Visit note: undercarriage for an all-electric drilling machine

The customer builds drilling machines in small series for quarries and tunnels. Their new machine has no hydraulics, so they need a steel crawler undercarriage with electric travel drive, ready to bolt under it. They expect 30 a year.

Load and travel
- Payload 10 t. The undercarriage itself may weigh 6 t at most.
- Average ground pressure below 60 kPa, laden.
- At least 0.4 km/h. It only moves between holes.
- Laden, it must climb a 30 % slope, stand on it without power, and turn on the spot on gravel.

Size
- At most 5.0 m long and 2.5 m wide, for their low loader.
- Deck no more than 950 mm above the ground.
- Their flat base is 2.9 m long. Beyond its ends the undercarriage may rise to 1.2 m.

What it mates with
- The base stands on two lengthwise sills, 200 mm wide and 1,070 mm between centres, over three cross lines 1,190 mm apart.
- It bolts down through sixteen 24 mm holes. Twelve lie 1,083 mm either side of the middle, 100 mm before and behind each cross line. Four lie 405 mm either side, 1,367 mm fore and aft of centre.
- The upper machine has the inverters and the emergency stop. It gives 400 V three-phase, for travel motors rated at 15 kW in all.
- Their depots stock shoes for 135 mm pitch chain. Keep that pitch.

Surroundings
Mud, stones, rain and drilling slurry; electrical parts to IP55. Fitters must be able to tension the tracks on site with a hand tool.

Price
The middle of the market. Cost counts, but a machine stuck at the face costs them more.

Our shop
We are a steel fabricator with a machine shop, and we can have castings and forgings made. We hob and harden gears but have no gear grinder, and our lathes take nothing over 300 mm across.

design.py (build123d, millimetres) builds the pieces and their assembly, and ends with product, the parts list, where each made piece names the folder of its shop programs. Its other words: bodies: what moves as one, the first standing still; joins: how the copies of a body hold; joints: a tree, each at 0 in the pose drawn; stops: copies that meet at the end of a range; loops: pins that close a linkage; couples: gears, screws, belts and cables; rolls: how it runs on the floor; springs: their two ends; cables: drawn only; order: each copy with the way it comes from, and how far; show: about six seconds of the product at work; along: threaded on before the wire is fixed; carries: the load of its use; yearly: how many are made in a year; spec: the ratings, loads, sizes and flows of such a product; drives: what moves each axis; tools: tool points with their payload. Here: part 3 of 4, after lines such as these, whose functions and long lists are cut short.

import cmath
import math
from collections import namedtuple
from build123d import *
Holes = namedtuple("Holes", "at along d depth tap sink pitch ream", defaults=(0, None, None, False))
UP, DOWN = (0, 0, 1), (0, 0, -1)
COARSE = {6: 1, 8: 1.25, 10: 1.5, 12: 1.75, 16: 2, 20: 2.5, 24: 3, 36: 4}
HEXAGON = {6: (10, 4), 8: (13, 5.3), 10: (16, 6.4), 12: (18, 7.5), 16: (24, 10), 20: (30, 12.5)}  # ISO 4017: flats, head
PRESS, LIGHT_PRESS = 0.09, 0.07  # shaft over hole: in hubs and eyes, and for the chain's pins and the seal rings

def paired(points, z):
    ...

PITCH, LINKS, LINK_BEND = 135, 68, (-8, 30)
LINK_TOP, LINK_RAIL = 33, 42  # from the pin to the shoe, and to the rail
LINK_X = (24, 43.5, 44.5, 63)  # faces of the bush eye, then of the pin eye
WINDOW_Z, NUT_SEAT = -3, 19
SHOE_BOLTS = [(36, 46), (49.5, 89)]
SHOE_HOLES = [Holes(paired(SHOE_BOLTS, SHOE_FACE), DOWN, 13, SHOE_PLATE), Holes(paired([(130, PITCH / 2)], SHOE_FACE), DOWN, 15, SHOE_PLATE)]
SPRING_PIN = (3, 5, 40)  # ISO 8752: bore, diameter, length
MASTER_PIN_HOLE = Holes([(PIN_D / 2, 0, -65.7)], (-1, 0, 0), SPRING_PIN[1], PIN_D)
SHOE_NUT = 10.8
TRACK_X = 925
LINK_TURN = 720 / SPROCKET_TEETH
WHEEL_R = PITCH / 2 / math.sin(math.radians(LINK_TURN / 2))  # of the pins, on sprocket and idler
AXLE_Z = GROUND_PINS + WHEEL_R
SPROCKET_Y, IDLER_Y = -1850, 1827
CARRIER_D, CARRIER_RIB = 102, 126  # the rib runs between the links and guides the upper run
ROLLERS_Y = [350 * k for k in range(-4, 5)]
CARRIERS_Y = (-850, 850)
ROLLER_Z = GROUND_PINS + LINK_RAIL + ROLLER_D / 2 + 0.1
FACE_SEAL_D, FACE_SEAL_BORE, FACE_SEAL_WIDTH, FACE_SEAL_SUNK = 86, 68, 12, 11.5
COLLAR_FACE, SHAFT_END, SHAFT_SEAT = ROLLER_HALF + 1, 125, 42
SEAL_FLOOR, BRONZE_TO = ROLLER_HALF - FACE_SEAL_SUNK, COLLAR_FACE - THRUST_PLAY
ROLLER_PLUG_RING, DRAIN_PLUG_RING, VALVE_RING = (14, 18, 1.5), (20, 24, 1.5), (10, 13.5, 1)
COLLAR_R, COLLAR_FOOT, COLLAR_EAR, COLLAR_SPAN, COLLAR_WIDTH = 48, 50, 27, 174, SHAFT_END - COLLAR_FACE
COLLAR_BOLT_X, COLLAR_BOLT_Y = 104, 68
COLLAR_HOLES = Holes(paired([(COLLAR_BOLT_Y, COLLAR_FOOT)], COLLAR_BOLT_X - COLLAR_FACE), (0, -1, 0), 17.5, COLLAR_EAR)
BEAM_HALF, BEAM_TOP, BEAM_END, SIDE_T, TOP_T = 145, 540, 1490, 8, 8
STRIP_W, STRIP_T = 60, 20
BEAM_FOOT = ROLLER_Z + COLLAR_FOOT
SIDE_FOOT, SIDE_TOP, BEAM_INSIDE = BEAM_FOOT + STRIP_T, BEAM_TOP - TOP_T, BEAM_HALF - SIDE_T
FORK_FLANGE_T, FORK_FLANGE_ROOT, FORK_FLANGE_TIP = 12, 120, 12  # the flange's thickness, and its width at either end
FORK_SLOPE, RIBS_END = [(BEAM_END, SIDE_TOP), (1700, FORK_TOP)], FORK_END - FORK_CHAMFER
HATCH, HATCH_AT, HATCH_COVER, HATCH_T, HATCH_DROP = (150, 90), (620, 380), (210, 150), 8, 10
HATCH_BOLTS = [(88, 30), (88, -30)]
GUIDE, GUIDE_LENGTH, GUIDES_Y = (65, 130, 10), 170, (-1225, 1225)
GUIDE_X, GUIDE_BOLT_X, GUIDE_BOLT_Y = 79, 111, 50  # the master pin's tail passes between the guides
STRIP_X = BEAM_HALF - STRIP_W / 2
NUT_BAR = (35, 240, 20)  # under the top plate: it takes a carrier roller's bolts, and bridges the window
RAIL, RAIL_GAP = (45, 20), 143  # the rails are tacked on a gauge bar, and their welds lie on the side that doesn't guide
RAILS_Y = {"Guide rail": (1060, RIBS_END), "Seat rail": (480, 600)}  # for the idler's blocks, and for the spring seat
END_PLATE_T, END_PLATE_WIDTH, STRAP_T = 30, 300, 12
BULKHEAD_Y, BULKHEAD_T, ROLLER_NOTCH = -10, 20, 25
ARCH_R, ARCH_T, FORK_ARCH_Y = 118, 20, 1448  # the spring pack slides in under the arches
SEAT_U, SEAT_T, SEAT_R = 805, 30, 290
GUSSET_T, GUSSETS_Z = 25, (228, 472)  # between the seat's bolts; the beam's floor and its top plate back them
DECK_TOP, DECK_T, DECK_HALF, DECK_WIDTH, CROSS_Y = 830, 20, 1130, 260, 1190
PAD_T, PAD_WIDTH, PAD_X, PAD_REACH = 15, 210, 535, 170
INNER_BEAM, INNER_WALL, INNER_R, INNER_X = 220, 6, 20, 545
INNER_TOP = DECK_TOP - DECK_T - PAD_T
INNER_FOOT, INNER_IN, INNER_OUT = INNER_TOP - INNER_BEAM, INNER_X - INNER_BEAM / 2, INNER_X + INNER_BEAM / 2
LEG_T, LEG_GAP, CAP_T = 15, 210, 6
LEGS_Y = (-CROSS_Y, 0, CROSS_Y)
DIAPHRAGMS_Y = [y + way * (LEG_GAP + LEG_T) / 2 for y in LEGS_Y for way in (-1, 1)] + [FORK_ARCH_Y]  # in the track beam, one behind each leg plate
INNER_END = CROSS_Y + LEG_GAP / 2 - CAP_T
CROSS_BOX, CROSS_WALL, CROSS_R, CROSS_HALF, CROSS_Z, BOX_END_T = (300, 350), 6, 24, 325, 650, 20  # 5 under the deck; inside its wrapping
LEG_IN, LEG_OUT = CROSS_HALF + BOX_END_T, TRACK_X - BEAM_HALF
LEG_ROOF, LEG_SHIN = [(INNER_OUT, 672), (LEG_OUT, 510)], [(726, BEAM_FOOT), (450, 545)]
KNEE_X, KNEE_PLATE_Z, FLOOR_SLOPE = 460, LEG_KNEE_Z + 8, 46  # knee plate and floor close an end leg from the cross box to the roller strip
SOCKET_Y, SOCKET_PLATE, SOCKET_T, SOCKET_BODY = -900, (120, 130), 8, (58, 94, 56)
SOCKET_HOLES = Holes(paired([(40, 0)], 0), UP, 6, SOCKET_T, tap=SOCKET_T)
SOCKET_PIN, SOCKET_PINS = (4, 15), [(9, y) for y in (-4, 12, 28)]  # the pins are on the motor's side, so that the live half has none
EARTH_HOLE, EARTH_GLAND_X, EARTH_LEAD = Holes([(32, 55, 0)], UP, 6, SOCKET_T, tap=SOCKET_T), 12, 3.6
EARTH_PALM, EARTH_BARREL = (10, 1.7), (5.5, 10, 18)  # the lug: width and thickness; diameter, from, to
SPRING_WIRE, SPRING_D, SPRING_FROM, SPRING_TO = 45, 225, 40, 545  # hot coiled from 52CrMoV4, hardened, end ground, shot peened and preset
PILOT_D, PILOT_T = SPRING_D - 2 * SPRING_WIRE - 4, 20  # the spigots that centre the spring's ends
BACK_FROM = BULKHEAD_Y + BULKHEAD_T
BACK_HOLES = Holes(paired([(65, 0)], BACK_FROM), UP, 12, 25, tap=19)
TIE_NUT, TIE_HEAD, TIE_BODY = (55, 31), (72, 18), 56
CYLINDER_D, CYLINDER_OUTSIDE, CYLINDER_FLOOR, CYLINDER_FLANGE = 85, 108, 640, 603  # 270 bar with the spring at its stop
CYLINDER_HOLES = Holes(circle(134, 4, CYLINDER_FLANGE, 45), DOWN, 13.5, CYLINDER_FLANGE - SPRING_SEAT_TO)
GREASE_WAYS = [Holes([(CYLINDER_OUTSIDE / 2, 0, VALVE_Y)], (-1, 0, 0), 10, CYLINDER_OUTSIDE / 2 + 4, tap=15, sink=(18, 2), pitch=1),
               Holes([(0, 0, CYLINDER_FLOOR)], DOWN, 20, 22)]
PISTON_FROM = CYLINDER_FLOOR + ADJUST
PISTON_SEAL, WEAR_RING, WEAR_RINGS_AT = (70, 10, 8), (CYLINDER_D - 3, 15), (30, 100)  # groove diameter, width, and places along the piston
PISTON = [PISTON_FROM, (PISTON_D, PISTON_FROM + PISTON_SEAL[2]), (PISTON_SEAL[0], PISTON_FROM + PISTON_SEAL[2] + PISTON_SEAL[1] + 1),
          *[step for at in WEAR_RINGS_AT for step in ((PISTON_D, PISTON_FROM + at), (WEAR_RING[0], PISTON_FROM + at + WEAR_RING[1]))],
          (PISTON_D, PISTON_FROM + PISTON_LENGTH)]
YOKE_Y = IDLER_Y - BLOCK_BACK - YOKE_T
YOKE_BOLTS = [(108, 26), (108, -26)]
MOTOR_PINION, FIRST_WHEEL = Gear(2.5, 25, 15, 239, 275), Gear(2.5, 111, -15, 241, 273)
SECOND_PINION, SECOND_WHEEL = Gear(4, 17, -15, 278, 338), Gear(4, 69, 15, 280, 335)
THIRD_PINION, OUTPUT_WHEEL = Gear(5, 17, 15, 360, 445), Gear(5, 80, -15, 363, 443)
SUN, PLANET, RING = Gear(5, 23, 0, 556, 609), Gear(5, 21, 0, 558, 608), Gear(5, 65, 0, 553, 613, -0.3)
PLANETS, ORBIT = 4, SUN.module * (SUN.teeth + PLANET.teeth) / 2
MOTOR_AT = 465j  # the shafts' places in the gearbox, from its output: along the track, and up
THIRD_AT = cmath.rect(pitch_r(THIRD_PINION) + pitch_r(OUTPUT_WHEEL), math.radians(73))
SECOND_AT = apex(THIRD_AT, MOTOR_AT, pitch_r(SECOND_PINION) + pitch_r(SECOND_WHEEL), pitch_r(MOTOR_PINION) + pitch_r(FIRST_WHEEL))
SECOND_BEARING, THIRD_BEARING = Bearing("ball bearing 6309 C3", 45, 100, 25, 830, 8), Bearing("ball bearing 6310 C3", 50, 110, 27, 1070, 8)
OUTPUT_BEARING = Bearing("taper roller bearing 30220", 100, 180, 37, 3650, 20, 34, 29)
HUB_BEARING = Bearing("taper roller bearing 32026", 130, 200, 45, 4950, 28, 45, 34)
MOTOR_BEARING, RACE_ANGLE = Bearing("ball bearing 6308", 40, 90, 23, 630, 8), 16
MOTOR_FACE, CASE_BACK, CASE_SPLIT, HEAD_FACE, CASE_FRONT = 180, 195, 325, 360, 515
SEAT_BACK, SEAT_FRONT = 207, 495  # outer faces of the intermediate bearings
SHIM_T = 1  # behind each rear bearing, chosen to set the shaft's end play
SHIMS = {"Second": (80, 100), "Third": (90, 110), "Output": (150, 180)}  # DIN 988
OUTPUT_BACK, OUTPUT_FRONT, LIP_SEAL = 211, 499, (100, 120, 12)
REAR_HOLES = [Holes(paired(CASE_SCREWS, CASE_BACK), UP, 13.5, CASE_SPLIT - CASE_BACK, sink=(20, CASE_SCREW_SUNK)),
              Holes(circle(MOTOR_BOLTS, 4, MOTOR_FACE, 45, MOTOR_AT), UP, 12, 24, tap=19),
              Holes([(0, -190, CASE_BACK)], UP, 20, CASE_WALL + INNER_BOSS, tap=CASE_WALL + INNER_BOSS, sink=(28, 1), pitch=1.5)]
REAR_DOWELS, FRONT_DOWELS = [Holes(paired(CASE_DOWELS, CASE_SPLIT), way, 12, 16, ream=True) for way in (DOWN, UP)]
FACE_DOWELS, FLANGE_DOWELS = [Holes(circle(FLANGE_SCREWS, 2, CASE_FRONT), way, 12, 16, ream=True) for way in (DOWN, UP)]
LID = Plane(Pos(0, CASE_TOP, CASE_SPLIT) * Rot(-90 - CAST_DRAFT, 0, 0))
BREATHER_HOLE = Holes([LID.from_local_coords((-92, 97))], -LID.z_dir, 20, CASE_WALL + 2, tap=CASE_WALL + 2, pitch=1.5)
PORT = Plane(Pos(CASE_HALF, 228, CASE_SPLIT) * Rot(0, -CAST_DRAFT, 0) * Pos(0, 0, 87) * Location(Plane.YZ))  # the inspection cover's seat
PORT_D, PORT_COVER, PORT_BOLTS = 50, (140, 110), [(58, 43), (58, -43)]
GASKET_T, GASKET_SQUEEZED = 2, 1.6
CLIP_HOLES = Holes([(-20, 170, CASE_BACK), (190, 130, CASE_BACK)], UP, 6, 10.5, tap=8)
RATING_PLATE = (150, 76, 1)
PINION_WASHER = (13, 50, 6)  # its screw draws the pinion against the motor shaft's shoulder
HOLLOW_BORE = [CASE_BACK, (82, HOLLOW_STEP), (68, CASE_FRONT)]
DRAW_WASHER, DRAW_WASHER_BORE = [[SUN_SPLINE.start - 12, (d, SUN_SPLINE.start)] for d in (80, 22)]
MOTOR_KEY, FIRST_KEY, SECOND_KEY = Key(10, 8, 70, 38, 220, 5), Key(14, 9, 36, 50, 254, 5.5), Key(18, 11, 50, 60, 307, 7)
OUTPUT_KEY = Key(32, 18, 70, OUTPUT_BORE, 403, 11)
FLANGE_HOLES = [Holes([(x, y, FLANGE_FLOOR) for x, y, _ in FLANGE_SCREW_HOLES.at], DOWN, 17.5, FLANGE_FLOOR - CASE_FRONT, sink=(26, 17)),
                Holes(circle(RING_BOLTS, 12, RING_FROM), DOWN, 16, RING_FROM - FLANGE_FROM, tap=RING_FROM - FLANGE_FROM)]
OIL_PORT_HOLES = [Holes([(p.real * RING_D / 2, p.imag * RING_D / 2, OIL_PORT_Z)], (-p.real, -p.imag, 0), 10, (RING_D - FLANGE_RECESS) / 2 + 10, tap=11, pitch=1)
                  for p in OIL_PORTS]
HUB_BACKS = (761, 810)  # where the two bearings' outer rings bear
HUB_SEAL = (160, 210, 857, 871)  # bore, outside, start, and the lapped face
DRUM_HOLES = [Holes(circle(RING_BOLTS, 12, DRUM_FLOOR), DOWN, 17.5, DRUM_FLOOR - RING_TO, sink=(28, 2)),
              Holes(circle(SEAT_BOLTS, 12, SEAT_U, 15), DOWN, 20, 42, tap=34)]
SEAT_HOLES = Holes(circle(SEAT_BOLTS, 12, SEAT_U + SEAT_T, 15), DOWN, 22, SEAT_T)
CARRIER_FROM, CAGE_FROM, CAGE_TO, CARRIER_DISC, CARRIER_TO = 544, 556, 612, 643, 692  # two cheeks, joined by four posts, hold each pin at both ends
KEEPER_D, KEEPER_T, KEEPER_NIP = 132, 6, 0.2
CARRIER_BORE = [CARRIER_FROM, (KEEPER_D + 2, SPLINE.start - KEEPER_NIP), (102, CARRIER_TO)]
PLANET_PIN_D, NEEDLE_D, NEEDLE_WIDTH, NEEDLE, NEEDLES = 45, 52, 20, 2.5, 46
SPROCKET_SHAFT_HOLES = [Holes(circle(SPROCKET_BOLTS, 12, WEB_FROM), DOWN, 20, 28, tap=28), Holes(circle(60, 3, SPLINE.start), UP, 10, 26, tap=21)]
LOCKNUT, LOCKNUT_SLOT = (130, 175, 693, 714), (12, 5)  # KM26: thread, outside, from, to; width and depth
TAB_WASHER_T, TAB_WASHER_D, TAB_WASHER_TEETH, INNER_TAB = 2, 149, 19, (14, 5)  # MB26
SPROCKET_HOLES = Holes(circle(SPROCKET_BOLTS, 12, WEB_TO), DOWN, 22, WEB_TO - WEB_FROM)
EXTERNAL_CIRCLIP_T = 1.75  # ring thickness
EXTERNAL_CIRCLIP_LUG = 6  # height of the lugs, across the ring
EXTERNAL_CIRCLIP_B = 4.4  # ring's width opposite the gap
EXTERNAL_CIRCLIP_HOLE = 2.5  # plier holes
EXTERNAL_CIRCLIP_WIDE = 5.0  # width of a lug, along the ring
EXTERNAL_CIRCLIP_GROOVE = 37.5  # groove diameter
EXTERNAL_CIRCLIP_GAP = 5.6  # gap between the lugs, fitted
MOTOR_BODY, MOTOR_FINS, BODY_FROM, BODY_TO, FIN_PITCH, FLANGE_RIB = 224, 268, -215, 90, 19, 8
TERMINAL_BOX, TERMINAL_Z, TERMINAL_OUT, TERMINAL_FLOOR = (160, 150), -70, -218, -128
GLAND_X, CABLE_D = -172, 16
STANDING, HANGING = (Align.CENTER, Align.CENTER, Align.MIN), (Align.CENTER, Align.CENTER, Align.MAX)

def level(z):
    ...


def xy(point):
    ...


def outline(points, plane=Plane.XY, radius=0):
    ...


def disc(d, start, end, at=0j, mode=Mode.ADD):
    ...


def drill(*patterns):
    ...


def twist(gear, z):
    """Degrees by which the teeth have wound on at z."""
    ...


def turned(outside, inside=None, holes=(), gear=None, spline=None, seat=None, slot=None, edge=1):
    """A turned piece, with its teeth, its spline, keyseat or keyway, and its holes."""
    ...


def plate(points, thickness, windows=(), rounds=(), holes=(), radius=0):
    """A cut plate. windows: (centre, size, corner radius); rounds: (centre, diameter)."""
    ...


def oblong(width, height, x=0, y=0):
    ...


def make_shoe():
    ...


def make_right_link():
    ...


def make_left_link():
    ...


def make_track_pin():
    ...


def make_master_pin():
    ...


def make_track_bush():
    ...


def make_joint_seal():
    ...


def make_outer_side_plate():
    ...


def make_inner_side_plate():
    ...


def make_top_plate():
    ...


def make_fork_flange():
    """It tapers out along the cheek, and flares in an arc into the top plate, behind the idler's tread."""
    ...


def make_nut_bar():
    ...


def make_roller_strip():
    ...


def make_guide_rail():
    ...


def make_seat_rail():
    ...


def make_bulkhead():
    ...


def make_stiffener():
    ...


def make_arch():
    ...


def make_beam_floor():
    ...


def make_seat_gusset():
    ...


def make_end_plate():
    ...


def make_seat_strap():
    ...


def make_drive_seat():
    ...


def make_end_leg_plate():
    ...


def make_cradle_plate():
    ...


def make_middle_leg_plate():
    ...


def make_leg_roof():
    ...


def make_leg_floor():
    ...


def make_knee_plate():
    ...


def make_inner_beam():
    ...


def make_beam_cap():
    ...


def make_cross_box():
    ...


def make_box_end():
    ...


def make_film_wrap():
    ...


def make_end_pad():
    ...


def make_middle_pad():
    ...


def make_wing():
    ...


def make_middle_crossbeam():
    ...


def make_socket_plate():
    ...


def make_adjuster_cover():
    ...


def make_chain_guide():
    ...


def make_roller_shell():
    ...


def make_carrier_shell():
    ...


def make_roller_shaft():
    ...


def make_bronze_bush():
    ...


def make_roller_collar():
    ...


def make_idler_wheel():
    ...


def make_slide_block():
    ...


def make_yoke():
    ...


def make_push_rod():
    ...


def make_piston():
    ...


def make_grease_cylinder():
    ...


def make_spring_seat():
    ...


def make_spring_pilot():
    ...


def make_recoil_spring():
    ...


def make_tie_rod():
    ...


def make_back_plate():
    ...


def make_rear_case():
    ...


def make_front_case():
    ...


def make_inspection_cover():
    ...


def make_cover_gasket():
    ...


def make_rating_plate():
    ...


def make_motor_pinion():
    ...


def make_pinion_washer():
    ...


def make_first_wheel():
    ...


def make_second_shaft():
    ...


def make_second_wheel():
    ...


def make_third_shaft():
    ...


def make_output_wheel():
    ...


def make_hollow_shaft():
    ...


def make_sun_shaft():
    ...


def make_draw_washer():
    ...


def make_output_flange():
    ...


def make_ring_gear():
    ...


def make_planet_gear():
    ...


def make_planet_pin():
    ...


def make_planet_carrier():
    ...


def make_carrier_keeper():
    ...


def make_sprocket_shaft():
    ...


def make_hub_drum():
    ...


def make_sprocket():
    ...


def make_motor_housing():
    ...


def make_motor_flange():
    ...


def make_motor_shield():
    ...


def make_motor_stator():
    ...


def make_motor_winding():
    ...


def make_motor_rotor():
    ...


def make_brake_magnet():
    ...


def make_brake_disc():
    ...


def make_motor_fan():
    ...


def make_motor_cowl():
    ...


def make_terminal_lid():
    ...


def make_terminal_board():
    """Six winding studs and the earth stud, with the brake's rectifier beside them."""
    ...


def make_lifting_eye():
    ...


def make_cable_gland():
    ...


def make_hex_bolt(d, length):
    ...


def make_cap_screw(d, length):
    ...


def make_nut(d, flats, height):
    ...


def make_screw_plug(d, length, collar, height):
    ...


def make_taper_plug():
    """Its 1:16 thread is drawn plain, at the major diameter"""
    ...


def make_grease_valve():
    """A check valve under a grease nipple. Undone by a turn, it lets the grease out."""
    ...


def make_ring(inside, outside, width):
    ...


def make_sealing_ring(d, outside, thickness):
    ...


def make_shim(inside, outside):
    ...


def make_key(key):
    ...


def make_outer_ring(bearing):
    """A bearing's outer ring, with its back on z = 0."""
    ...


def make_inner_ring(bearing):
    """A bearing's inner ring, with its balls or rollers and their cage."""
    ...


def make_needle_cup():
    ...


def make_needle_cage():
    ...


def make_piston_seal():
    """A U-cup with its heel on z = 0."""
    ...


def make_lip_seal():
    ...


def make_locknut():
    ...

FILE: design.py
def make_tab_washer():
    """Its inner tab lies in the shaft's slot, and one tooth is bent into a slot of the nut."""
    (thread, outside, _, face), (wide, deep), t = LOCKNUT, LOCKNUT_SLOT, TAB_WASHER_T
    dished = [(thread / 2 + 0.1, face), (outside / 2 - 10, face), (outside / 2, face - 4.5)]
    with BuildPart() as washer:
        revolve(outline(dished + [(r, z + t) for r, z in dished[::-1]], Plane.XZ), Axis.Z)
        with BuildSketch(level(face)):
            Circle(TAB_WASHER_D / 2)
            with PolarLocations(TAB_WASHER_D / 2, TAB_WASHER_TEETH):
                Rectangle(outside - TAB_WASHER_D + 2, wide - 0.4)
            with Locations((outside / 2, 0)):
                Rectangle(2 * (deep - t), wide, mode=Mode.SUBTRACT)
        extrude(amount=10, both=True, mode=Mode.INTERSECT)
        with Locations((outside / 2 - deep + t / 2, 0, face - t)):
            Box(t, wide - 0.4, 7, align=HANGING)
        with Locations((thread / 2, 0, face)):
            Box(2 * INNER_TAB[1], INNER_TAB[0], t, align=STANDING)
    return washer.part


def make_external_circlip_ring():
    inner = EXTERNAL_CIRCLIP_GROOVE / 2  # it sits on the groove's floor
    across = EXTERNAL_CIRCLIP_GAP / 2 + EXTERNAL_CIRCLIP_WIDE / 2  # from the middle to a plier hole
    with BuildPart() as ring:
        with BuildSketch() as flat:
            with Locations((0, 0.2 * EXTERNAL_CIRCLIP_B)):
                Circle(inner + 0.8 * EXTERNAL_CIRCLIP_B)  # off centre: the ring thins towards its lugs
            with Locations((-across, -0.6 * inner), (across, -0.6 * inner)):
                Rectangle(EXTERNAL_CIRCLIP_WIDE, inner + EXTERNAL_CIRCLIP_LUG, align=(Align.CENTER, Align.MAX))
            Circle(inner + EXTERNAL_CIRCLIP_LUG, mode=Mode.INTERSECT)
            Circle(inner, mode=Mode.SUBTRACT)
            Rectangle(EXTERNAL_CIRCLIP_GAP, inner + 2 * EXTERNAL_CIRCLIP_LUG, align=(Align.CENTER, Align.MAX), mode=Mode.SUBTRACT)
            fillet(flat.vertices(), 0.15 * EXTERNAL_CIRCLIP_B)
            down = math.sqrt((inner + EXTERNAL_CIRCLIP_LUG - EXTERNAL_CIRCLIP_HOLE) ** 2 - across**2)
            with Locations((-across, -down), (across, -down)):
                Circle(EXTERNAL_CIRCLIP_HOLE / 2, mode=Mode.SUBTRACT)  # for the pliers
        extrude(amount=EXTERNAL_CIRCLIP_T)
    return ring.part


def make_cable_clip():
    with BuildPart() as clip:
        with BuildSketch(Plane.YZ):
            with Locations((20, CABLE_D / 2 + 2.2)):
                Circle(CABLE_D / 2 + 2)
                Circle(CABLE_D / 2 + 0.2, mode=Mode.SUBTRACT)
            with Locations((6, 1)):
                Rectangle(28, 2)
        extrude(amount=7.5, both=True)
        disc(6.6, 0, 2, mode=Mode.SUBTRACT)
    return clip.part


def make_earth_lug():
    (wide, thick), (d, start, end) = EARTH_PALM, EARTH_BARREL
    with BuildPart() as lug:
        disc(wide, 0, thick)
        extrude(outline(oblong(wide / 2 + 0.2, wide, wide / 4)), thick, dir=UP)
        for x, size, corner in ((wide / 2, EARTH_PALM, 0.2 * thick), (start, (d, d), d / 2 - 0.02)):
            with BuildSketch(Plane.YZ.offset(x)):
                with Locations((0, size[1] / 2)):
                    RectangleRounded(*size, corner)
        loft()
        with Locations(Plane((start, 0, d / 2), z_dir=(1, 0, 0))):
            Cylinder(d / 2, end - start, align=STANDING)
        drill(Holes([(0, 0, 0)], UP, 6.4, thick), Holes([(end, 0, d / 2)], (-1, 0, 0), EARTH_LEAD + 0.2, end - start), Holes([(start + 1.3, 0, d)], DOWN, 1.6, d / 2))
    return lug.part


def make_power_socket():
    wide, long, high = SOCKET_BODY
    insert = high - 12 - SOCKET_PIN[1]
    with BuildPart() as socket:
        extrude(outline(oblong(wide + 40, long), radius=8), 5)
        extrude(outline(oblong(wide, long), radius=6), high)
        extrude(outline(oblong(wide - 10, long - 10), level(8), 3), high, mode=Mode.SUBTRACT)
        with Locations((0, 12, 8)):
            Box(wide - 20, long - 40, insert, align=STANDING)
        with Locations(*paired(SOCKET_PINS, 8 + insert)):
            Cylinder(SOCKET_PIN[0] / 2, SOCKET_PIN[1], align=STANDING)
        with Locations(Plane((0, -long / 2, high / 2), z_dir=(0, -1, 0))):
            Cylinder(16, 24, align=STANDING)
        with Locations(Plane((EARTH_GLAND_X, long / 2, high / 2), z_dir=(0, 1, 0))):
            Cylinder(8, 18, align=STANDING)
        drill(Holes([(0, -long / 2 - 24, high / 2)], (0, 1, 0), CABLE_D + 0.4, 30),
              Holes([(EARTH_GLAND_X, long / 2 + 18, high / 2)], (0, -1, 0), EARTH_LEAD + 0.4, 24),
              Holes(SOCKET_HOLES.at, UP, 6.6, 5))
    return socket.part


# ======== How the chains lie. A point of a track's side view is the complex number y + z j

SIDES = {"right": Rot(0, 0, 0), "left": Rot(0, 0, 180)}
CARRIER_Z = BEAM_TOP + COLLAR_FOOT
FIRST_BUSH = {"right": 90 - 2.5 * LINK_TURN, "left": 90 - 3 * LINK_TURN}  # degrees past the place where the chain runs onto the sprocket
WRAP = 175


def track_path(side, humps, sag):
    """The pins' way from under the rear wheel, over both carrier rollers, and back along the ground: (length, point at) for each stretch."""
    rear, front = [complex(y, AXLE_Z) for y in ((SPROCKET_Y, IDLER_Y) if side == "right" else (-IDLER_Y, -SPROCKET_Y))]
    first, second = [complex(y, z) for y, z in zip(CARRIERS_Y, humps)]
    leaves = cmath.phase(first - rear) + math.acos(WHEEL_R / abs(first - rear))
    meets = cmath.phase(second - front) - math.acos(WHEEL_R / abs(second - front))

    def arc(centre, start, end):
        return WHEEL_R * (start - end), lambda t: centre + cmath.rect(WHEEL_R, start + (end - start) * t)

    def span(a, b, dip=0):
        return abs(b - a), lambda t: a + (b - a) * t - 4j * dip * t * (1 - t)

    return [arc(rear, 1.5 * math.pi, leaves), span(rear + cmath.rect(WHEEL_R, leaves), first), span(first, second, sag),
            span(second, front + cmath.rect(WHEEL_R, meets)), arc(front, meets, -math.pi / 2), span(front - 1j * WHEEL_R, rear - 1j * WHEEL_R)]


def walk(path, start):
    """Steps the links off along the path. Gives the pins, and the length by which the last one overshoots the first."""
    total = sum(length for length, _ in path)

    def point(s):
        s %= total
        for length, at in path:
            if s <= length:
                return at(s / length)
            s -= length

    s, pins = start, [point(start)]
    for _ in range(LINKS):
        s += PITCH
        while abs(short := PITCH - abs(point(s) - pins[-1])) > 1e-7:
            s += short
        pins.append(point(s))
    return pins, s - start - total


def chain(side, turn=0):
    """The pins of one chain, with its sprocket turned forward. It rests on the carrier rollers, and its slack sags between them."""
    ride = CARRIER_D / 2 + LINK_RAIL + 0.1
    humps, sag = [CARRIER_Z + ride] * 2, 30
    for _ in range(8):
        path = track_path(side, humps, sag)
        seated = WHEEL_R * math.radians(FIRST_BUSH[side] + turn)
        pins, slack = walk(path, seated if side == "right" else sum(length for length, _ in path[:5]) - math.pi * WHEEL_R + seated)
        sag = math.sqrt(sag ** 2 + 3 * slack * path[2][0] / 8)
        for k, y in enumerate(CARRIERS_Y):
            a, b = next((a, b) for a, b in zip(pins, pins[1:]) if a.real <= y < b.real)
            humps[k] += ride + ((complex(y, CARRIER_Z) - a) / (b - a) * PITCH).imag
    return pins


def headings(pins):
    return [-math.degrees(cmath.phase(b - a)) for a, b in zip(pins, pins[1:])]


def bends(pins):
    angles = headings(pins)
    return [(b - a + 180) % 360 - 180 for a, b in zip(angles[-1:] + angles, angles)]


CHAINS = {side: chain(side) for side in SIDES}
LINK_SETS = [Pos(TRACK_X if side == "right" else -TRACK_X, *xy(pin)) * Rot(-heading, 0, 0)
             for side, pins in CHAINS.items() for pin, heading in zip(pins, headings(pins))]
MASTER = 2  # the link set that carries the master pin


# ======== Where the pieces of the right side lie

ACROSS, ALONG, UPRIGHT, FLIP = Location(Plane.YZ), Rot(-90, 0, 0), Rot(90, 0, 0), Rot(0, 180, 0)
BEAM, ENDS = Pos(TRACK_X, 0, 0), (Pos(), FLIP)
DRIVE, TENSIONER = Pos(0, SPROCKET_Y, AXLE_Z) * ACROSS, Pos(TRACK_X, 0, AXLE_Z) * ALONG
MOTOR = DRIVE * Pos(*xy(MOTOR_AT))
ROLLERS = [Pos(TRACK_X, y, ROLLER_Z) * ACROSS for y in ROLLERS_Y]
CARRIERS = [Pos(TRACK_X, y, CARRIER_Z) * ACROSS * Rot(0, 0, 180) for y in CARRIERS_Y]
IDLER = Pos(TRACK_X, IDLER_Y, AXLE_Z) * ACROSS
WHEELS = [*ROLLERS, *CARRIERS, IDLER]
SIDE_FACE, PORT_SEAT = Pos(TRACK_X + BEAM_HALF, *HATCH_AT) * ACROSS, DRIVE * PORT.location
JOINT_SEALS = [Pos(0, PITCH, 0) * ACROSS * end * Pos(0, 0, LINK_X[1]) for end in ENDS]
ACROSS_MASTER_PIN = Pos(-SPRING_PIN[2] / 2, 0, MASTER_PIN_HOLE.at[0][2]) * Rot(0, 90, 0)
SOCKET = Pos(INNER_X, SOCKET_Y, INNER_FOOT - SOCKET_T) * Rot(0, 0, -90)


def at_z(z, at=0j):
    return Pos(*xy(at), z)


def meshed(gear, at, mate, mate_at, mate_turn):
    """The turn at which a gear's teeth lie in its mate's gaps."""
    toward, z = math.degrees(cmath.phase(at - mate_at)), (gear.start + gear.end) / 2
    share = (toward - mate_turn - twist(mate, z)) * mate.teeth / 360
    return (toward + 180 - (0.5 - share) * 360 / gear.teeth - twist(gear, z)) % (360 / gear.teeth)


def heads(holes, lift=0):
    """Where the heads of the screws in these holes bear."""
    return [Location(Plane(at, z_dir=-Vector(holes.along))) * at_z(lift - (holes.sink[1] if holes.sink else 0)) for at in holes.at]


def slope(ends, y, inside):
    """A plate along a sloping edge, with its underside so far inside it."""
    a, b = [complex(*end) for end in ends]
    return Pos(((a + b) / 2).real, y, ((a + b) / 2).imag) * Rot(0, -math.degrees(cmath.phase(b - a)), 0) * at_z(-inside)


PLANETS_AT = [cmath.rect(ORBIT, 2 * math.pi * k / PLANETS) for k in range(PLANETS)]
PLANET_TURNS = [360 * k / PLANETS * (1 - RING.teeth / PLANET.teeth) for k in range(PLANETS)]
OUTPUT_TURN = meshed(SUN, 0j, PLANET, PLANETS_AT[0], 0)
THIRD_TURN = meshed(THIRD_PINION, THIRD_AT, OUTPUT_WHEEL, 0j, OUTPUT_TURN)
SECOND_TURN = meshed(SECOND_PINION, SECOND_AT, SECOND_WHEEL, THIRD_AT, THIRD_TURN)
OUTPUT, THIRD, SECOND = [DRIVE * at_z(0, at) * Rot(0, 0, turn) for at, turn in ((0j, OUTPUT_TURN), (THIRD_AT, THIRD_TURN), (SECOND_AT, SECOND_TURN))]
ROTOR = MOTOR * Rot(0, 0, meshed(MOTOR_PINION, MOTOR_AT, FIRST_WHEEL, SECOND_AT, SECOND_TURN))
BEARINGS = {  # each with its inboard and its outboard place
    "Second": (SECOND_BEARING, [SECOND * at_z(SEAT_BACK), SECOND * at_z(SEAT_FRONT) * FLIP]),
    "Third": (THIRD_BEARING, [THIRD * at_z(SEAT_BACK), THIRD * at_z(SEAT_FRONT) * FLIP]),
    "Output": (OUTPUT_BEARING, [DRIVE * at_z(OUTPUT_BACK), DRIVE * at_z(OUTPUT_FRONT) * FLIP]),
    "Hub": (HUB_BEARING, [DRIVE * at_z(HUB_BACKS[0]) * FLIP, DRIVE * at_z(HUB_BACKS[1])]),
    "Motor": (MOTOR_BEARING, [MOTOR * at_z(BODY_FROM - MOTOR_BEARING.width), MOTOR * at_z(MOTOR_FACE - 40)]),
}

PLACES = {
    "Outer side plate": [Pos(TRACK_X + BEAM_INSIDE, 0, 0) * ACROSS],
    "Inner side plate": [Pos(LEG_OUT, 0, 0) * ACROSS],
    "Top plate": [BEAM * at_z(SIDE_TOP)],
    "Fork flange": [BEAM * Rot(0, 0, 90) * slope(FORK_SLOPE, 0, -FORK_FLANGE_T / 2) * Rot(turn, 0, 0) * Pos(0, -BEAM_HALF, -FORK_FLANGE_T / 2)
                    for turn in (0, 180)],
    "Nut bar": [BEAM * Pos(at) for at in paired([(COLLAR_BOLT_X, y) for y in CARRIERS_Y], SIDE_TOP - NUT_BAR[2] / 2)],
    "Roller strip": [BEAM * at_z(BEAM_FOOT + STRIP_T / 2) * end * Pos(STRIP_X, 0) for end in ENDS],
    **{name: [BEAM * Pos(hand * (BEAM_INSIDE - RAIL[0] / 2), sum(ends) / 2, AXLE_Z + way * (RAIL_GAP + RAIL[1]) / 2) for hand in (1, -1) for way in (1, -1)]
       for name, ends in RAILS_Y.items()},
    "Bulkhead": [Pos(TRACK_X, BACK_FROM, AXLE_Z) * UPRIGHT],
    "Stiffener": [Pos(TRACK_X, y + SIDE_T / 2, AXLE_Z) * UPRIGHT for y in DIAPHRAGMS_Y if y < BULKHEAD_Y],
    "Arch": [Pos(TRACK_X, y + ARCH_T / 2, AXLE_Z) * UPRIGHT for y in DIAPHRAGMS_Y if y > BULKHEAD_Y],
    "Beam floor": [BEAM * at_z(SIDE_FOOT + ROLLER_NOTCH)],
    "End plate": [Pos(TRACK_X, -BEAM_END, 0) * UPRIGHT],
    "Seat strap": [BEAM * at_z(BEAM_TOP)],
    "Drive seat": [DRIVE],
    "Seat gusset": [Pos(SEAT_U + SEAT_T, -BEAM_END - END_PLATE_T, z) for z in GUSSETS_Z],
    "End leg plate": [Pos(0, way * (CROSS_Y + (LEG_GAP + LEG_T) / 2) + LEG_T / 2, 0) * UPRIGHT for way in (-1, 1)],
    "Cradle plate": [Pos(0, way * (CROSS_Y - (LEG_GAP + LEG_T) / 2) + LEG_T / 2, 0) * UPRIGHT for way in (-1, 1)],
    "Middle leg plate": [Pos(0, way * (LEG_GAP + LEG_T) / 2 + LEG_T / 2, 0) * UPRIGHT for way in (-1, 1)],
    "Leg roof": [slope(LEG_ROOF, y, CAP_T + 8) * Pos(16, 0) for y in LEGS_Y],
    "Leg floor": [Pos(KNEE_X, y, KNEE_PLATE_Z) * Rot(0, FLOOR_SLOPE, 0) for y in LEGS_Y],
    "Knee plate": [Pos(0, way * CROSS_Y, KNEE_PLATE_Z) for way in (-1, 1)],
    "Inner beam": [Pos(INNER_X, 0, INNER_FOOT + INNER_BEAM / 2) * ALONG],
    "Beam cap": [Pos(INNER_X, 0, INNER_FOOT + INNER_BEAM / 2) * ALONG * end * at_z(INNER_END) for end in ENDS[::-1]],
    "Cross box": [Pos(0, -CROSS_Y, CROSS_Z) * ACROSS],
    "Box end": [Pos(0, -CROSS_Y, CROSS_Z) * ACROSS * end * at_z(CROSS_HALF) for end in ENDS],
    "Film wrap": [Pos(0, -CROSS_Y, CROSS_Z) * ACROSS],
    "End pad": [at_z(INNER_TOP + PAD_T / 2) * Rot(turn, 0, 0) * Pos(0, -CROSS_Y, -PAD_T / 2) for turn in (0, 180)],
    "Middle pad": [at_z(INNER_TOP)],
    "Wing": [at_z(DECK_TOP - DECK_T / 2) * Rot(turn, 0, 0) * Pos(0, -CROSS_Y, -DECK_T / 2) for turn in (0, 180)],
    "Socket plate": [SOCKET],
    "Power socket": [SOCKET * FLIP],
    "Socket screw": [SOCKET * head for head in heads(SOCKET_HOLES, 5)],
    "Earth lug": [SOCKET * Pos(EARTH_HOLE.at[0]) * FLIP * Rot(0, 0, 90)],
    "Earth screw": [SOCKET * head for head in heads(EARTH_HOLE, EARTH_PALM[1])],
    "Adjuster cover": [SIDE_FACE],
    "Cover bolt": [SIDE_FACE * Pos(at) for at in paired(HATCH_BOLTS, HATCH_T)],
    "Chain guide": [Pos(TRACK_X, y, BEAM_FOOT) * turn * Pos(GUIDE_X, 0, 0) * ALONG for y in GUIDES_Y for turn in SIDES.values()],
    "Guide bolt": [Pos(TRACK_X, y, 0) * Pos(at) * FLIP for y in GUIDES_Y
                   for at in paired([(GUIDE_BOLT_X, GUIDE_BOLT_Y), (GUIDE_BOLT_X, -GUIDE_BOLT_Y)], BEAM_FOOT - GUIDE[2])],
    "Roller shell": ROLLERS,
    "Carrier shell": CARRIERS,
    "Idler wheel": [IDLER],
    "Roller shaft": [*ROLLERS, *CARRIERS, IDLER * Rot(0, 0, 90)],  # each with its cross hole square to its load
    "Roller plug ring": [wheel * at_z(SHAFT_END) for wheel in WHEELS],
    "Roller plug": [wheel * at_z(SHAFT_END + ROLLER_PLUG_RING[2]) for wheel in WHEELS],
    "Bronze bush": [wheel * end for wheel in WHEELS for end in ENDS],
    "Turning seal ring": [wheel * end * at_z(SEAL_FLOOR) for wheel in WHEELS for end in ENDS],
    "Fixed seal ring": [wheel * end * at_z(SEAL_FLOOR + FACE_SEAL_WIDTH) for wheel in WHEELS for end in ENDS],
    "Roller collar": [wheel * end * at_z(COLLAR_FACE) for wheel in WHEELS[:-1] for end in ENDS],
    **{name: [wheel * end * Pos(x, COLLAR_FOOT - COLLAR_EAR, COLLAR_BOLT_X) * UPRIGHT for wheel in wheels for end in ENDS for x, _, _ in COLLAR_HOLES.at]
       for name, wheels in (("Roller bolt", ROLLERS), ("Carrier bolt", CARRIERS))},
    "Slide block": [IDLER * Rot(turn, 0, 0) * at_z(COLLAR_FACE) for turn in (0, 180)],
    "Yoke": [TENSIONER * at_z(YOKE_Y)],
    "Yoke screw": [TENSIONER * Pos(at) * FLIP for at in paired(YOKE_BOLTS, YOKE_Y)],
    **{name: [TENSIONER] for name in ("Push rod", "Piston", "Grease cylinder", "Spring seat", "Tie rod", "Back plate")},
    "Piston seal": [TENSIONER * at_z(PISTON[2][1]) * FLIP],
    "Wear ring": [TENSIONER * at_z(PISTON_FROM + at) for at in WEAR_RINGS_AT],
    "Cylinder screw": [TENSIONER * head for head in heads(CYLINDER_HOLES)],
    "Valve ring": [TENSIONER * head for head in heads(GREASE_WAYS[0])],
    "Grease valve": [TENSIONER * head for head in heads(GREASE_WAYS[0], VALVE_RING[2])],
    "Recoil spring": [TENSIONER * at_z(SPRING_FROM)],
    "Spring pilot": [TENSIONER * at_z(SPRING_TO - PILOT_T)],
    "Tie nut": [TENSIONER * at_z(BACK_FROM - TIE_NUT[1])],
    "Back plate bolt": [TENSIONER * head for head in heads(BACK_HOLES, BULKHEAD_T)],
    **{name: [DRIVE] for name in ("Rear case", "Front case", "Output flange", "Ring gear", "Hub drum", "Planet carrier", "Sprocket shaft", "Locknut", "Tab washer")},
    "Case screw": [DRIVE * head for head in heads(REAR_HOLES[0])],
    "Case dowel": [DRIVE * Pos(at) * at_z(-15) for at in REAR_DOWELS.at + FACE_DOWELS.at],
    "Drain plug ring": [DRIVE * head for head in heads(REAR_HOLES[2])],
    "Drain plug": [DRIVE * head for head in heads(REAR_HOLES[2], DRAIN_PLUG_RING[2])],
    "Breather": [DRIVE * head for head in heads(BREATHER_HOLE)],
    "Cover gasket": [PORT_SEAT],
    "Inspection cover": [PORT_SEAT * at_z(GASKET_SQUEEZED)],
    "Inspection bolt": [PORT_SEAT * Pos(at) for at in paired(PORT_BOLTS, GASKET_SQUEEZED + HATCH_T)],
    "Rating plate": [DRIVE * LID.location * Pos(8, 4 + RATING_PLATE[1] / 2)],
    "Cable clip": [DRIVE * Pos(at) * FLIP for at in CLIP_HOLES.at],
    "Clip screw": [DRIVE * head for head in heads(CLIP_HOLES, 2)],
    **{name: [ROTOR] for name in ("Motor pinion", "Motor key", "Motor rotor", "Motor fan", "Brake disc")},
    "Pinion washer": [ROTOR * at_z(MOTOR_PINION.end)],
    "Pinion screw": [ROTOR * at_z(MOTOR_PINION.end + PINION_WASHER[2])],
    **{name: [SECOND] for name in ("Second shaft", "First wheel", "First key")},
    **{name: [THIRD] for name in ("Third shaft", "Second wheel", "Second key")},
    **{name: [OUTPUT] for name in ("Hollow shaft", "Output wheel", "Output key", "Sun shaft", "Draw washer")},
    "Draw screw": [OUTPUT * at_z(DRAW_WASHER[0]) * FLIP],
    "Shaft cap": [OUTPUT * at_z(CASE_BACK + 2)],
    "Lip seal": [DRIVE * at_z(CASE_BACK + 1), DRIVE * at_z(CASE_FRONT - 1) * FLIP],
    **{f"{name} bearing {ring} ring": places for name, (_, places) in BEARINGS.items() for ring in ("outer", "inner")},
    **{f"{name} shim": [BEARINGS[name][1][0] * at_z(-SHIM_T)] for name in SHIMS},
    "Taper plug": [DRIVE * head for holes in OIL_PORT_HOLES for head in heads(holes)],
    "Flange screw": [DRIVE * head for head in heads(FLANGE_HOLES[0])],
    "Ring screw": [DRIVE * head for head in heads(DRUM_HOLES[0])],
    "Planet gear": [DRIVE * at_z(0, at) * Rot(0, 0, turn) for at, turn in zip(PLANETS_AT, PLANET_TURNS)],
    "Planet pin": [DRIVE * at_z(0, at) for at in PLANETS_AT],
    "Circlip": [DRIVE * at_z(CARRIER_DISC, at) * Rot(0, 0, math.degrees(cmath.phase(at)) + 90) for at in PLANETS_AT],
    **{name: [DRIVE * at_z(z, at) for at in PLANETS_AT for z in (PLANET.start + 3, PLANET.end - NEEDLE_WIDTH)] for name in ("Needle cup", "Needle cage")},
    "Carrier keeper": [DRIVE * at_z(CARRIER_BORE[1][1] - KEEPER_T)],
    "Keeper screw": [DRIVE * head for head in heads(SPROCKET_SHAFT_HOLES[1], KEEPER_T + KEEPER_NIP)],
    "Hub seal fixed ring": [DRIVE * at_z(HUB_SEAL[2])],
    "Hub seal turning ring": [DRIVE * at_z(HUB_SEAL[3])],
    "Seat bolt": [DRIVE * head for head in heads(SEAT_HOLES)],
    "Sprocket": [DRIVE * Rot(0, 0, 180)],
    "Sprocket bolt": [DRIVE * head for head in heads(SPROCKET_HOLES)],
    **{name: [MOTOR] for name in ("Motor housing", "Motor flange", "Motor shield", "Motor stator", "Motor winding", "Motor cowl", "Brake magnet")},
    "Motor plate": [MOTOR * Rot(0, 0, 48) * Pos(0, 135, TERMINAL_Z + 15) * ALONG],
    "Lifting eye": [MOTOR * Pos(0, 142, TERMINAL_Z) * ALONG],
    "Terminal lid": [MOTOR * Pos(TERMINAL_OUT, 0, TERMINAL_Z) * ACROSS * FLIP],
    "Terminal board": [MOTOR * Pos(TERMINAL_FLOOR - 8, 0, TERMINAL_Z) * ACROSS * FLIP],
    "Cable gland": [MOTOR * Pos(GLAND_X, -TERMINAL_BOX[0] / 2, TERMINAL_Z) * UPRIGHT],
    "Motor bolt": [DRIVE * head for head in heads(REAR_HOLES[1], 14)],
}


def both(name, piece):
    """The copies of a piece on the right side, then those on the left."""
    return [turn * place * piece for turn in SIDES.values() for place in PLACES[name]]


def linked(piece, *places):
    return [link_set * place * piece for link_set in LINK_SETS for place in places]


def pinned(piece, master, place=Pos()):
    return [link_set * Pos(0, PITCH, 0) * ACROSS * ENDS[k // LINKS] * place * piece for k, link_set in enumerate(LINK_SETS) if (k % LINKS == MASTER) == master]


if __name__ == "__main__":
    assembly = Compound(children=[
        *both("Outer side plate", make_outer_side_plate()),  # Outer side plate
        *both("Inner side plate", make_inner_side_plate()),  # Inner side plate
        *both("Top plate", make_top_plate()),  # Top plate
        *both("Fork flange", make_fork_flange()),  # Fork flange
        *both("Nut bar", make_nut_bar()),  # Nut bar
        *both("Roller strip", make_roller_strip()),  # Roller strip
        *both("Guide rail", make_guide_rail()),  # Guide rail
        *both("Seat rail", make_seat_rail()),  # Seat rail
        *both("Bulkhead", make_bulkhead()),  # Bulkhead
        *both("Stiffener", make_stiffener()),  # Stiffener
        *both("Arch", make_arch()),  # Arch
        *both("Beam floor", make_beam_floor()),  # Beam floor
        *both("End plate", make_end_plate()),  # End plate
        *both("Seat strap", make_seat_strap()),  # Seat strap
        *both("Drive seat", make_drive_seat()),  # Drive seat
        *both("Seat gusset", make_seat_gusset()),  # Seat gusset
        *both("End leg plate", make_end_leg_plate()),  # End leg plate
        *both("Cradle plate", make_cradle_plate()),  # Cradle plate
        *both("Middle leg plate", make_middle_leg_plate()),  # Middle leg plate
        *both("Leg roof", make_leg_roof()),  # Leg roof
        *both("Leg floor", make_leg_floor()),  # Leg floor
        *both("Knee plate", make_knee_plate()),  # Knee plate
        *both("Inner beam", make_inner_beam()),  # Inner beam
        *both("Beam cap", make_beam_cap()),  # Beam cap
        *both("Cross box", make_cross_box()),  # Cross box
        *both("Box end", make_box_end()),  # Box end
        *both("Film wrap", make_film_wrap()),  # Film wrap

        *both("End pad", make_end_pad()),  # End pad
        *both("Middle pad", make_middle_pad()),  # Middle pad
        *both("Wing", make_wing()),  # Wing
        *both("Socket plate", make_socket_plate()),  # Socket plate
        *both("Power socket", make_power_socket()),  # Power socket
        *both("Socket screw", make_cap_screw(6, 12)),  # Socket screw
        *both("Earth lug", make_earth_lug()),  # Earth lug
        *both("Earth screw", make_cap_screw(6, 8)),  # Earth screw
        *both("Adjuster cover", make_adjuster_cover()),  # Adjuster cover
        *both("Cover bolt", make_hex_bolt(8, 16)),  # Cover bolt
        *both("Chain guide", make_chain_guide()),  # Chain guide
        *both("Guide bolt", make_hex_bolt(16, 30)),  # Guide bolt
        *both("Roller shell", make_roller_shell()),  # Roller shell
        *both("Carrier shell", make_carrier_shell()),  # Carrier shell
        *both("Idler wheel", make_idler_wheel()),  # Idler wheel
        *both("Roller shaft", make_roller_shaft()),  # Roller shaft
        *both("Roller plug ring", make_sealing_ring(*ROLLER_PLUG_RING)),  # Roller plug ring
        *both("Roller plug", make_screw_plug(14, 12, 19, 3)),  # Roller plug
        *both("Bronze bush", make_bronze_bush()),  # Bronze bush
        *both("Turning seal ring", make_ring(FACE_SEAL_BORE, FACE_SEAL_D + LIGHT_PRESS, FACE_SEAL_WIDTH)),  # Turning seal ring
        *both("Fixed seal ring", make_ring(FACE_SEAL_BORE, FACE_SEAL_D + LIGHT_PRESS, FACE_SEAL_WIDTH)),  # Fixed seal ring
        *both("Roller collar", make_roller_collar()),  # Roller collar
        *both("Roller bolt", make_hex_bolt(16, 45)),  # Roller bolt
        *both("Carrier bolt", make_hex_bolt(16, 55)),  # Carrier bolt
        *both("Slide block", make_slide_block()),  # Slide block
        *both("Yoke", make_yoke()),  # Yoke
        *both("Yoke screw", make_cap_screw(16, 80)),  # Yoke screw
        *both("Push rod", make_push_rod()),  # Push rod
        *both("Piston", make_piston()),  # Piston
        *both("Grease cylinder", make_grease_cylinder()),  # Grease cylinder
        *both("Spring seat", make_spring_seat()),  # Spring seat
        *both("Tie rod", make_tie_rod()),  # Tie rod
        *both("Back plate", make_back_plate()),  # Back plate
        *both("Piston seal", make_piston_seal()),  # Piston seal
        *both("Wear ring", make_ring(WEAR_RING[0], CYLINDER_D - 0.08, WEAR_RING[1])),  # Wear ring
        *both("Cylinder screw", make_cap_screw(12, 40)),  # Cylinder screw
        *both("Valve ring", make_sealing_ring(*VALVE_RING)),  # Valve ring
        *both("Grease valve", make_grease_valve()),  # Grease valve
        *both("Recoil spring", make_recoil_spring()),  # Recoil spring
        *both("Spring pilot", make_spring_pilot()),  # Spring pilot
        *both("Tie nut", make_nut(36, *TIE_NUT)),  # Tie nut
        *both("Back plate bolt", make_hex_bolt(12, 35)),  # Back plate bolt
        *both("Rear case", make_rear_case()),  # Rear case
        *both("Front case", make_front_case()),  # Front case
        *both("Output flange", make_output_flange()),  # Output flange
        *both("Ring gear", make_ring_gear()),  # Ring gear
        *both("Hub drum", make_hub_drum()),  # Hub drum
        *both("Planet carrier", make_planet_carrier()),  # Planet carrier
        *both("Sprocket shaft", make_sprocket_shaft()),  # Sprocket shaft
        *both("Locknut", make_locknut()),  # Locknut
        *both("Tab washer", make_tab_washer()),  # Tab washer
        *both("Case screw", make_cap_screw(12, 130)),  # Case screw
        *both("Case dowel", turned([0, (12, 30)])),  # Case dowel
        *both("Drain plug ring", make_sealing_ring(*DRAIN_PLUG_RING)),  # Drain plug ring
        *both("Drain plug", make_screw_plug(20, 14, 25, 4)),  # Drain plug
        *both("Breather", make_screw_plug(20, 12, 29, 20)),  # Breather
        *both("Cover gasket", make_cover_gasket()),  # Cover gasket
        *both("Inspection cover", make_inspection_cover()),  # Inspection cover
        *both("Inspection bolt", make_hex_bolt(8, 20)),  # Inspection bolt
        *both("Rating plate", make_rating_plate()),  # Rating plate
        *both("Cable clip", make_cable_clip()),  # Cable clip
        *both("Clip screw", make_cap_screw(6, 8)),  # Clip screw
        *both("Motor pinion", make_motor_pinion()),  # Motor pinion
        *both("Pinion washer", make_pinion_washer()),  # Pinion washer
        *both("Pinion screw", make_cap_screw(12, 45)),  # Pinion screw
        *both("Motor key", make_key(MOTOR_KEY)),  # Motor key
        *both("Motor rotor", make_motor_rotor()),  # Motor rotor
        *both("Motor fan", make_motor_fan()),  # Motor fan
        *both("Brake disc", make_brake_disc()),  # Brake disc
        *both("Second shaft", make_second_shaft()),  # Second shaft
        *both("First wheel", make_first_wheel()),  # First wheel
        *both("First key", make_key(FIRST_KEY)),  # First key
        *both("Third shaft", make_third_shaft()),  # Third shaft
        *both("Second wheel", make_second_wheel()),  # Second wheel
        *both("Second key", make_key(SECOND_KEY)),  # Second key
        *both("Hollow shaft", make_hollow_shaft()),  # Hollow shaft
        *both("Output wheel", make_output_wheel()),  # Output wheel
        *both("Output key", make_key(OUTPUT_KEY)),  # Output key
        *both("Sun shaft", make_sun_shaft()),  # Sun shaft
        *both("Draw washer", make_draw_washer()),  # Draw washer
        *both("Draw screw", make_cap_screw(20, 50)),  # Draw screw
        *both("Shaft cap", turned([0, (HOLLOW_BORE[1][0], 10)], [3, (74, 10)])),  # Shaft cap
        *both("Lip seal", make_lip_seal()),  # Lip seal
        *both("Second bearing outer ring", make_outer_ring(SECOND_BEARING)),  # Second bearing outer ring
        *both("Second bearing inner ring", make_inner_ring(SECOND_BEARING)),  # Second bearing inner ring
        *both("Third bearing outer ring", make_outer_ring(THIRD_BEARING)),  # Third bearing outer ring
        *both("Third bearing inner ring", make_inner_ring(THIRD_BEARING)),  # Third bearing inner ring
        *both("Output bearing outer ring", make_outer_ring(OUTPUT_BEARING)),  # Output bearing outer ring
        *both("Output bearing inner ring", make_inner_ring(OUTPUT_BEARING)),  # Output bearing inner ring
        *both("Hub bearing outer ring", make_outer_ring(HUB_BEARING)),  # Hub bearing outer ring
        *both("Hub bearing inner ring", make_inner_ring(HUB_BEARING)),  # Hub bearing inner ring
        *both("Motor bearing outer ring", make_outer_ring(MOTOR_BEARING)),  # Motor bearing outer ring
        *both("Motor bearing inner ring", make_inner_ring(MOTOR_BEARING)),  # Motor bearing inner ring
        *both("Second shim", make_shim(*SHIMS["Second"])),  # Second shim
        *both("Third shim", make_shim(*SHIMS["Third"])),  # Third shim
        *both("Output shim", make_shim(*SHIMS["Output"])),  # Output shim
        *both("Taper plug", make_taper_plug()),  # Taper plug
        *both("Flange screw", make_cap_screw(16, 35)),  # Flange screw
        *both("Ring screw", make_cap_screw(16, 110)),  # Ring screw
        *both("Planet gear", make_planet_gear()),  # Planet gear
        *both("Planet pin", make_planet_pin()),  # Planet pin
        *both("Circlip", make_external_circlip_ring()),  # Circlip
        *both("Needle cup", make_needle_cup()),  # Needle cup
        *both("Needle cage", make_needle_cage()),  # Needle cage
        *both("Carrier keeper", make_carrier_keeper()),  # Carrier keeper
        *both("Keeper screw", make_cap_screw(10, 25)),  # Keeper screw
        *both("Hub seal fixed ring", make_ring(HUB_SEAL[0] + 8, HUB_SEAL[1] + LIGHT_PRESS, HUB_SEAL[3] - HUB_SEAL[2])),  # Hub seal fixed ring
        *both("Hub seal turning ring", make_ring(HUB_SEAL[0], HUB_SEAL[1] - 8, 16)),  # Hub seal turning ring
        *both("Seat bolt", make_hex_bolt(20, 60)),  # Seat bolt
        *both("Sprocket", make_sprocket()),  # Sprocket
        *both("Sprocket bolt", make_hex_bolt(20, 45)),  # Sprocket bolt
        *both("Motor housing", make_motor_housing()),  # Motor housing
        *both("Motor flange", make_motor_flange()),  # Motor flange
        *both("Motor shield", make_motor_shield()),  # Motor shield
        *both("Motor stator", make_motor_stator()),  # Motor stator
        *both("Motor winding", make_motor_winding()),  # Motor winding
        *both("Motor cowl", make_motor_cowl()),  # Motor cowl
        *both("Brake magnet", make_brake_magnet()),  # Brake magnet
        *both("Motor plate", plate(oblong(46, 104), 1, radius=3)),  # Motor plate
        *both("Lifting eye", make_lifting_eye()),  # Lifting eye
        *both("Terminal lid", make_terminal_lid()),  # Terminal lid
        *both("Terminal board", make_terminal_board()),  # Terminal board
        *both("Cable gland", make_cable_gland()),  # Cable gland
        *both("Motor bolt", make_hex_bolt(12, 30)),  # Motor bolt
        at_z(DECK_TOP - DECK_T) * make_middle_crossbeam(),  # Middle crossbeam-1
        *linked(make_shoe(), Pos()),  # Shoe
        *linked(make_right_link(), Pos()),  # Right link
        *linked(make_left_link(), Pos()),  # Left link
        *linked(make_track_bush(), ACROSS),  # Track bush
        *linked(make_joint_seal(), *JOINT_SEALS),  # Joint seal
        *linked(make_hex_bolt(12, 35), *heads(SHOE_HOLES[0])),  # Shoe bolt
        *linked(make_nut(12, HEXAGON[12][0], SHOE_NUT), *map(Pos, paired(SHOE_BOLTS, NUT_SEAT - SHOE_NUT))),  # Shoe nut
        *pinned(make_track_pin(), False),  # Track pin
        *pinned(make_master_pin(), True),  # Master pin
        *pinned(make_ring(*SPRING_PIN), True, ACROSS_MASTER_PIN),  # Spring pin
    ])


# ======== The product

BLACK, TRACK_GREY, BLUE = "#2b2b2e paint", "#4d4a4a paint", "#0f72c4 paint"
S355, ALLOY, GEAR_STEEL, C45 = "structural steel S355", "alloy steel 42CrMo4", "case-hardening steel 16MnCr5", "steel C45"
BRAKE_MOTOR = "brake motor IEC 132M B5, 7.5 kW, 1450 rpm, 400 V, 15 A, IP55, oil-tight flange, with 60 N m spring-applied brake and rectifier"
BEARING_NUT = "slotted nut KM26, M130x2, with tab washer MB26"


def made(material, finish, *names):
    return {name: {"folder": name.lower().replace(" ", "_"), "material": material, "finish": finish} for name in names}


def bought(name, material, finish, grams, **more):
    return {"bought": name, "material": material, "finish": finish, "grams": grams, **more}


def thread(male, d, pitch, start, end):
    return [{"male": male, "d": d, "pitch": pitch, "from": [0, 0, start], "to": [0, 0, end]}]


# 42CrMo4 is quenched and tempered before it is machined. Shoe bolts are class 12.9 and other bolts 10.9, set with thread locker
pieces = {
    **made(S355, BLACK, "Outer side plate", "Inner side plate", "Top plate", "Fork flange", "Nut bar", "Roller strip", "Guide rail", "Seat rail", "Bulkhead",
           "Stiffener", "Arch", "Beam floor", "End plate", "Seat strap", "Drive seat", "Seat gusset", "End leg plate", "Cradle plate", "Middle leg plate", "Leg roof",
           "Leg floor", "Inner beam", "Beam cap", "Cross box", "Box end", "End pad", "Middle pad", "Wing", "Middle crossbeam", "Socket plate", "Adjuster cover",
           "Chain guide", "Yoke", "Spring seat", "Spring pilot", "Slide block"),
    **made(ALLOY, TRACK_GREY, "Shoe", "Right link", "Left link"),
    **made(ALLOY, "blackened steel", "Track pin", "Master pin", "Track bush"),
    **made(ALLOY, BLACK, "Roller shell", "Carrier shell", "Idler wheel", "Sprocket", "Ring gear"),  # the castings are G42CrMo4
    **made(ALLOY, "steel", "Roller shaft", "Tie rod", "Hollow shaft", "Planet carrier", "Sprocket shaft"),
    **made("phosphor bronze", "bronze", "Bronze bush"),
    **made("ductile iron", BLACK, "Roller collar", "Hub drum", "Output flange"),
    **made("cast iron", BLUE, "Rear case", "Front case"),
    **made(C45, BLACK, "Grease cylinder", "Back plate"),
    **made(C45, "zinc steel", "Push rod", "Piston", "Draw washer"),
    **made("spring steel", BLACK, "Recoil spring"),
    **made(GEAR_STEEL, "steel", "Motor pinion", "First wheel", "Second shaft", "Second wheel", "Third shaft", "Output wheel", "Sun shaft", "Planet gear", "Planet pin"),
    **made(S355, "steel", "Carrier keeper", "Pinion washer"),
    **made(S355, BLUE, "Inspection cover"),
    **made("cork", "brown cork", "Cover gasket"),  # nitrile-bonded cork
    **made("aluminium 5052-H32", "aluminium", "Rating plate"),
    **made(S355, BLACK, "Knee plate"),
    **{name: {"bought": size} for name, size in {
        "Roller bolt": "ISO4017 M16x45", "Carrier bolt": "ISO4017 M16x55", "Guide bolt": "ISO4017 M16x30", "Cover bolt": "ISO4017 M8x16",
        "Back plate bolt": "ISO4017 M12x35", "Inspection bolt": "ISO4017 M8x20", "Seat bolt": "ISO4017 M20x60", "Sprocket bolt": "ISO4017 M20x45",
        "Motor bolt": "ISO4017 M12x30", "Socket screw": "ISO4762 M6x12", "Clip screw": "ISO4762 M6x8", "Earth screw": "ISO4762 M6x8",
        "Yoke screw": "ISO4762 M16x80", "Cylinder screw": "ISO4762 M12x40", "Case screw": "ISO4762 M12x130", "Draw screw": "ISO4762 M20x50",
        "Flange screw": "ISO4762 M16x35", "Ring screw": "ISO4762 M16x110", "Keeper screw": "ISO4762 M10x25", "Pinion screw": "ISO4762 M12x45",
        "Shoe bolt": "ISO4017 M12x35", "Shoe nut": "ISO4032 M12", "Case dowel": "ISO2338 12x30"}.items()},
    **{name: bought(BRAKE_MOTOR, material, finish, grams) for name, material, finish, grams in (
        ("Motor housing", "aluminium", BLUE, 11500), ("Motor flange", "cast iron", BLUE, 9000), ("Motor shield", "cast iron", BLUE, 4000),
        ("Motor stator", "electrical steel", "grey steel", 14400), ("Motor winding", "copper", "copper", 6500), ("Motor rotor", "steel", "steel", 18500),
        ("Motor key", C45, "steel", 42), ("Motor fan", "PP-GF30", "black plastic", 250), ("Motor cowl", "steel", BLUE, 2400),
        ("Brake magnet", "steel", "zinc steel", 5200), ("Brake disc", "steel with linings", "blackened steel", 580),
        ("Motor bearing outer ring", "bearing steel 100Cr6", "steel", 300), ("Motor bearing inner ring", "bearing steel 100Cr6", "steel", 330),
        ("Motor plate", "aluminium", "aluminium", 14), ("Lifting eye", "steel", BLUE, 180), ("Terminal lid", "aluminium", BLUE, 480),
        ("Terminal board", "bakelite with brass studs", "brown plastic", 220), ("Cable gland", "PA6", "black plastic", 40))},
    **{f"{name} bearing {ring} ring": bought(f"{b.name}, {b.bore} x {b.outside} x {b.width}", "bearing steel 100Cr6", "ground steel", round(b.grams * share))
       for name, (b, _) in BEARINGS.items() if name != "Motor" for ring, share in (("outer", 0.35), ("inner", 0.65))},
    # Each face seal ring sits on a rubber ring, squeezed by a fifth, which presses the lapped faces together; both are drawn as one
    **{name: bought("metal face seal 68 x 86 x 24", "chilled iron", "grey steel", 115) for name in ("Turning seal ring", "Fixed seal ring")},
    **{name: bought("metal face seal 160 x 210 x 30", "chilled iron", "grey steel", 950) for name in ("Hub seal fixed ring", "Hub seal turning ring")},
    **{name: bought("needle roller bearing with drawn cup, 45 x 52 x 20", "bearing steel 100Cr6", "steel", grams) for name, grams in (("Needle cup", 31), ("Needle cage", 25))},
    "Lip seal": bought("rotary shaft seal 100 x 120 x 12, type A, nbr", "rubber NBR", "black rubber", 91),
    "Shaft cap": bought("sealing end cap 82 x 10, nbr", "rubber NBR", "black rubber", 55),
    "Joint seal": bought("track joint seal 24 x 36 x 6, polyurethane", "TPU", "yellow plastic", 3),  # drawn as squeezed to 5
    "Piston seal": bought("hydraulic rod seal 70 x 85 x 10, polyurethane u-cup, 400 bar", "TPU", "blue plastic", 17.5),
    "Wear ring": bought("guide tape 15 x 1.5, bronze-filled PTFE", "PTFE", "brown plastic", 17, flexible=True),
    "Film wrap": bought("stretch film, wound on for shipping", "LDPE", "#c4b9b3 plastic", 620, flexible=True),
    **{name: bought(f"parallel key DIN6885 A {key.width} x {key.height} x {key.length}, steel C45", C45, "steel", round(key.width * key.height * key.length * 0.0074))
       for name, key in (("First key", FIRST_KEY), ("Second key", SECOND_KEY), ("Output key", OUTPUT_KEY))},
    "Spring pin": bought("spring pin ISO8752 5 x 40", "spring steel", "blackened steel", 3.7),
    "Locknut": bought(BEARING_NUT, "steel", "steel", 1250, threads=thread(False, LOCKNUT[0], 2, *LOCKNUT[2:])),
    "Tab washer": bought(BEARING_NUT, "steel", "steel", 115),
    "Circlip": bought("shaft circlip DIN 471 40 x 1.75, groove 37.5 x 1.85", "spring steel", "blackened steel", 6.01),
    "Tie nut": bought("all-metal lock nut M36, class 10", "steel", "zinc steel", 390, threads=thread(False, 36, COARSE[36], 0, TIE_NUT[1])),
    "Roller plug": bought("screw plug DIN908 M14x1.5, steel, hexagon socket 6", "mild steel S235", "zinc steel", 18.3, threads=thread(True, 14, 1.5, 0, -12)),
    "Drain plug": bought("screw plug DIN908 M20x1.5, steel, hexagon socket 10", "mild steel S235", "zinc steel", 42, threads=thread(True, 20, 1.5, 0, -14)),
    "Breather": bought("breather plug M20x1.5", "steel", "blackened steel", 60, threads=thread(True, 20, 1.5, 0, -12)),
    "Taper plug": bought("headless plug M10x1 to DIN 906", "mild steel S235", "blackened steel", 3.9, threads=thread(True, 10, 1, 0, -8)),
    "Grease valve": bought("track adjuster fill and release valve M10x1, hexagon 14, 600 bar", "steel", "zinc steel", 24, threads=thread(True, 10, 1, 0, -11)),
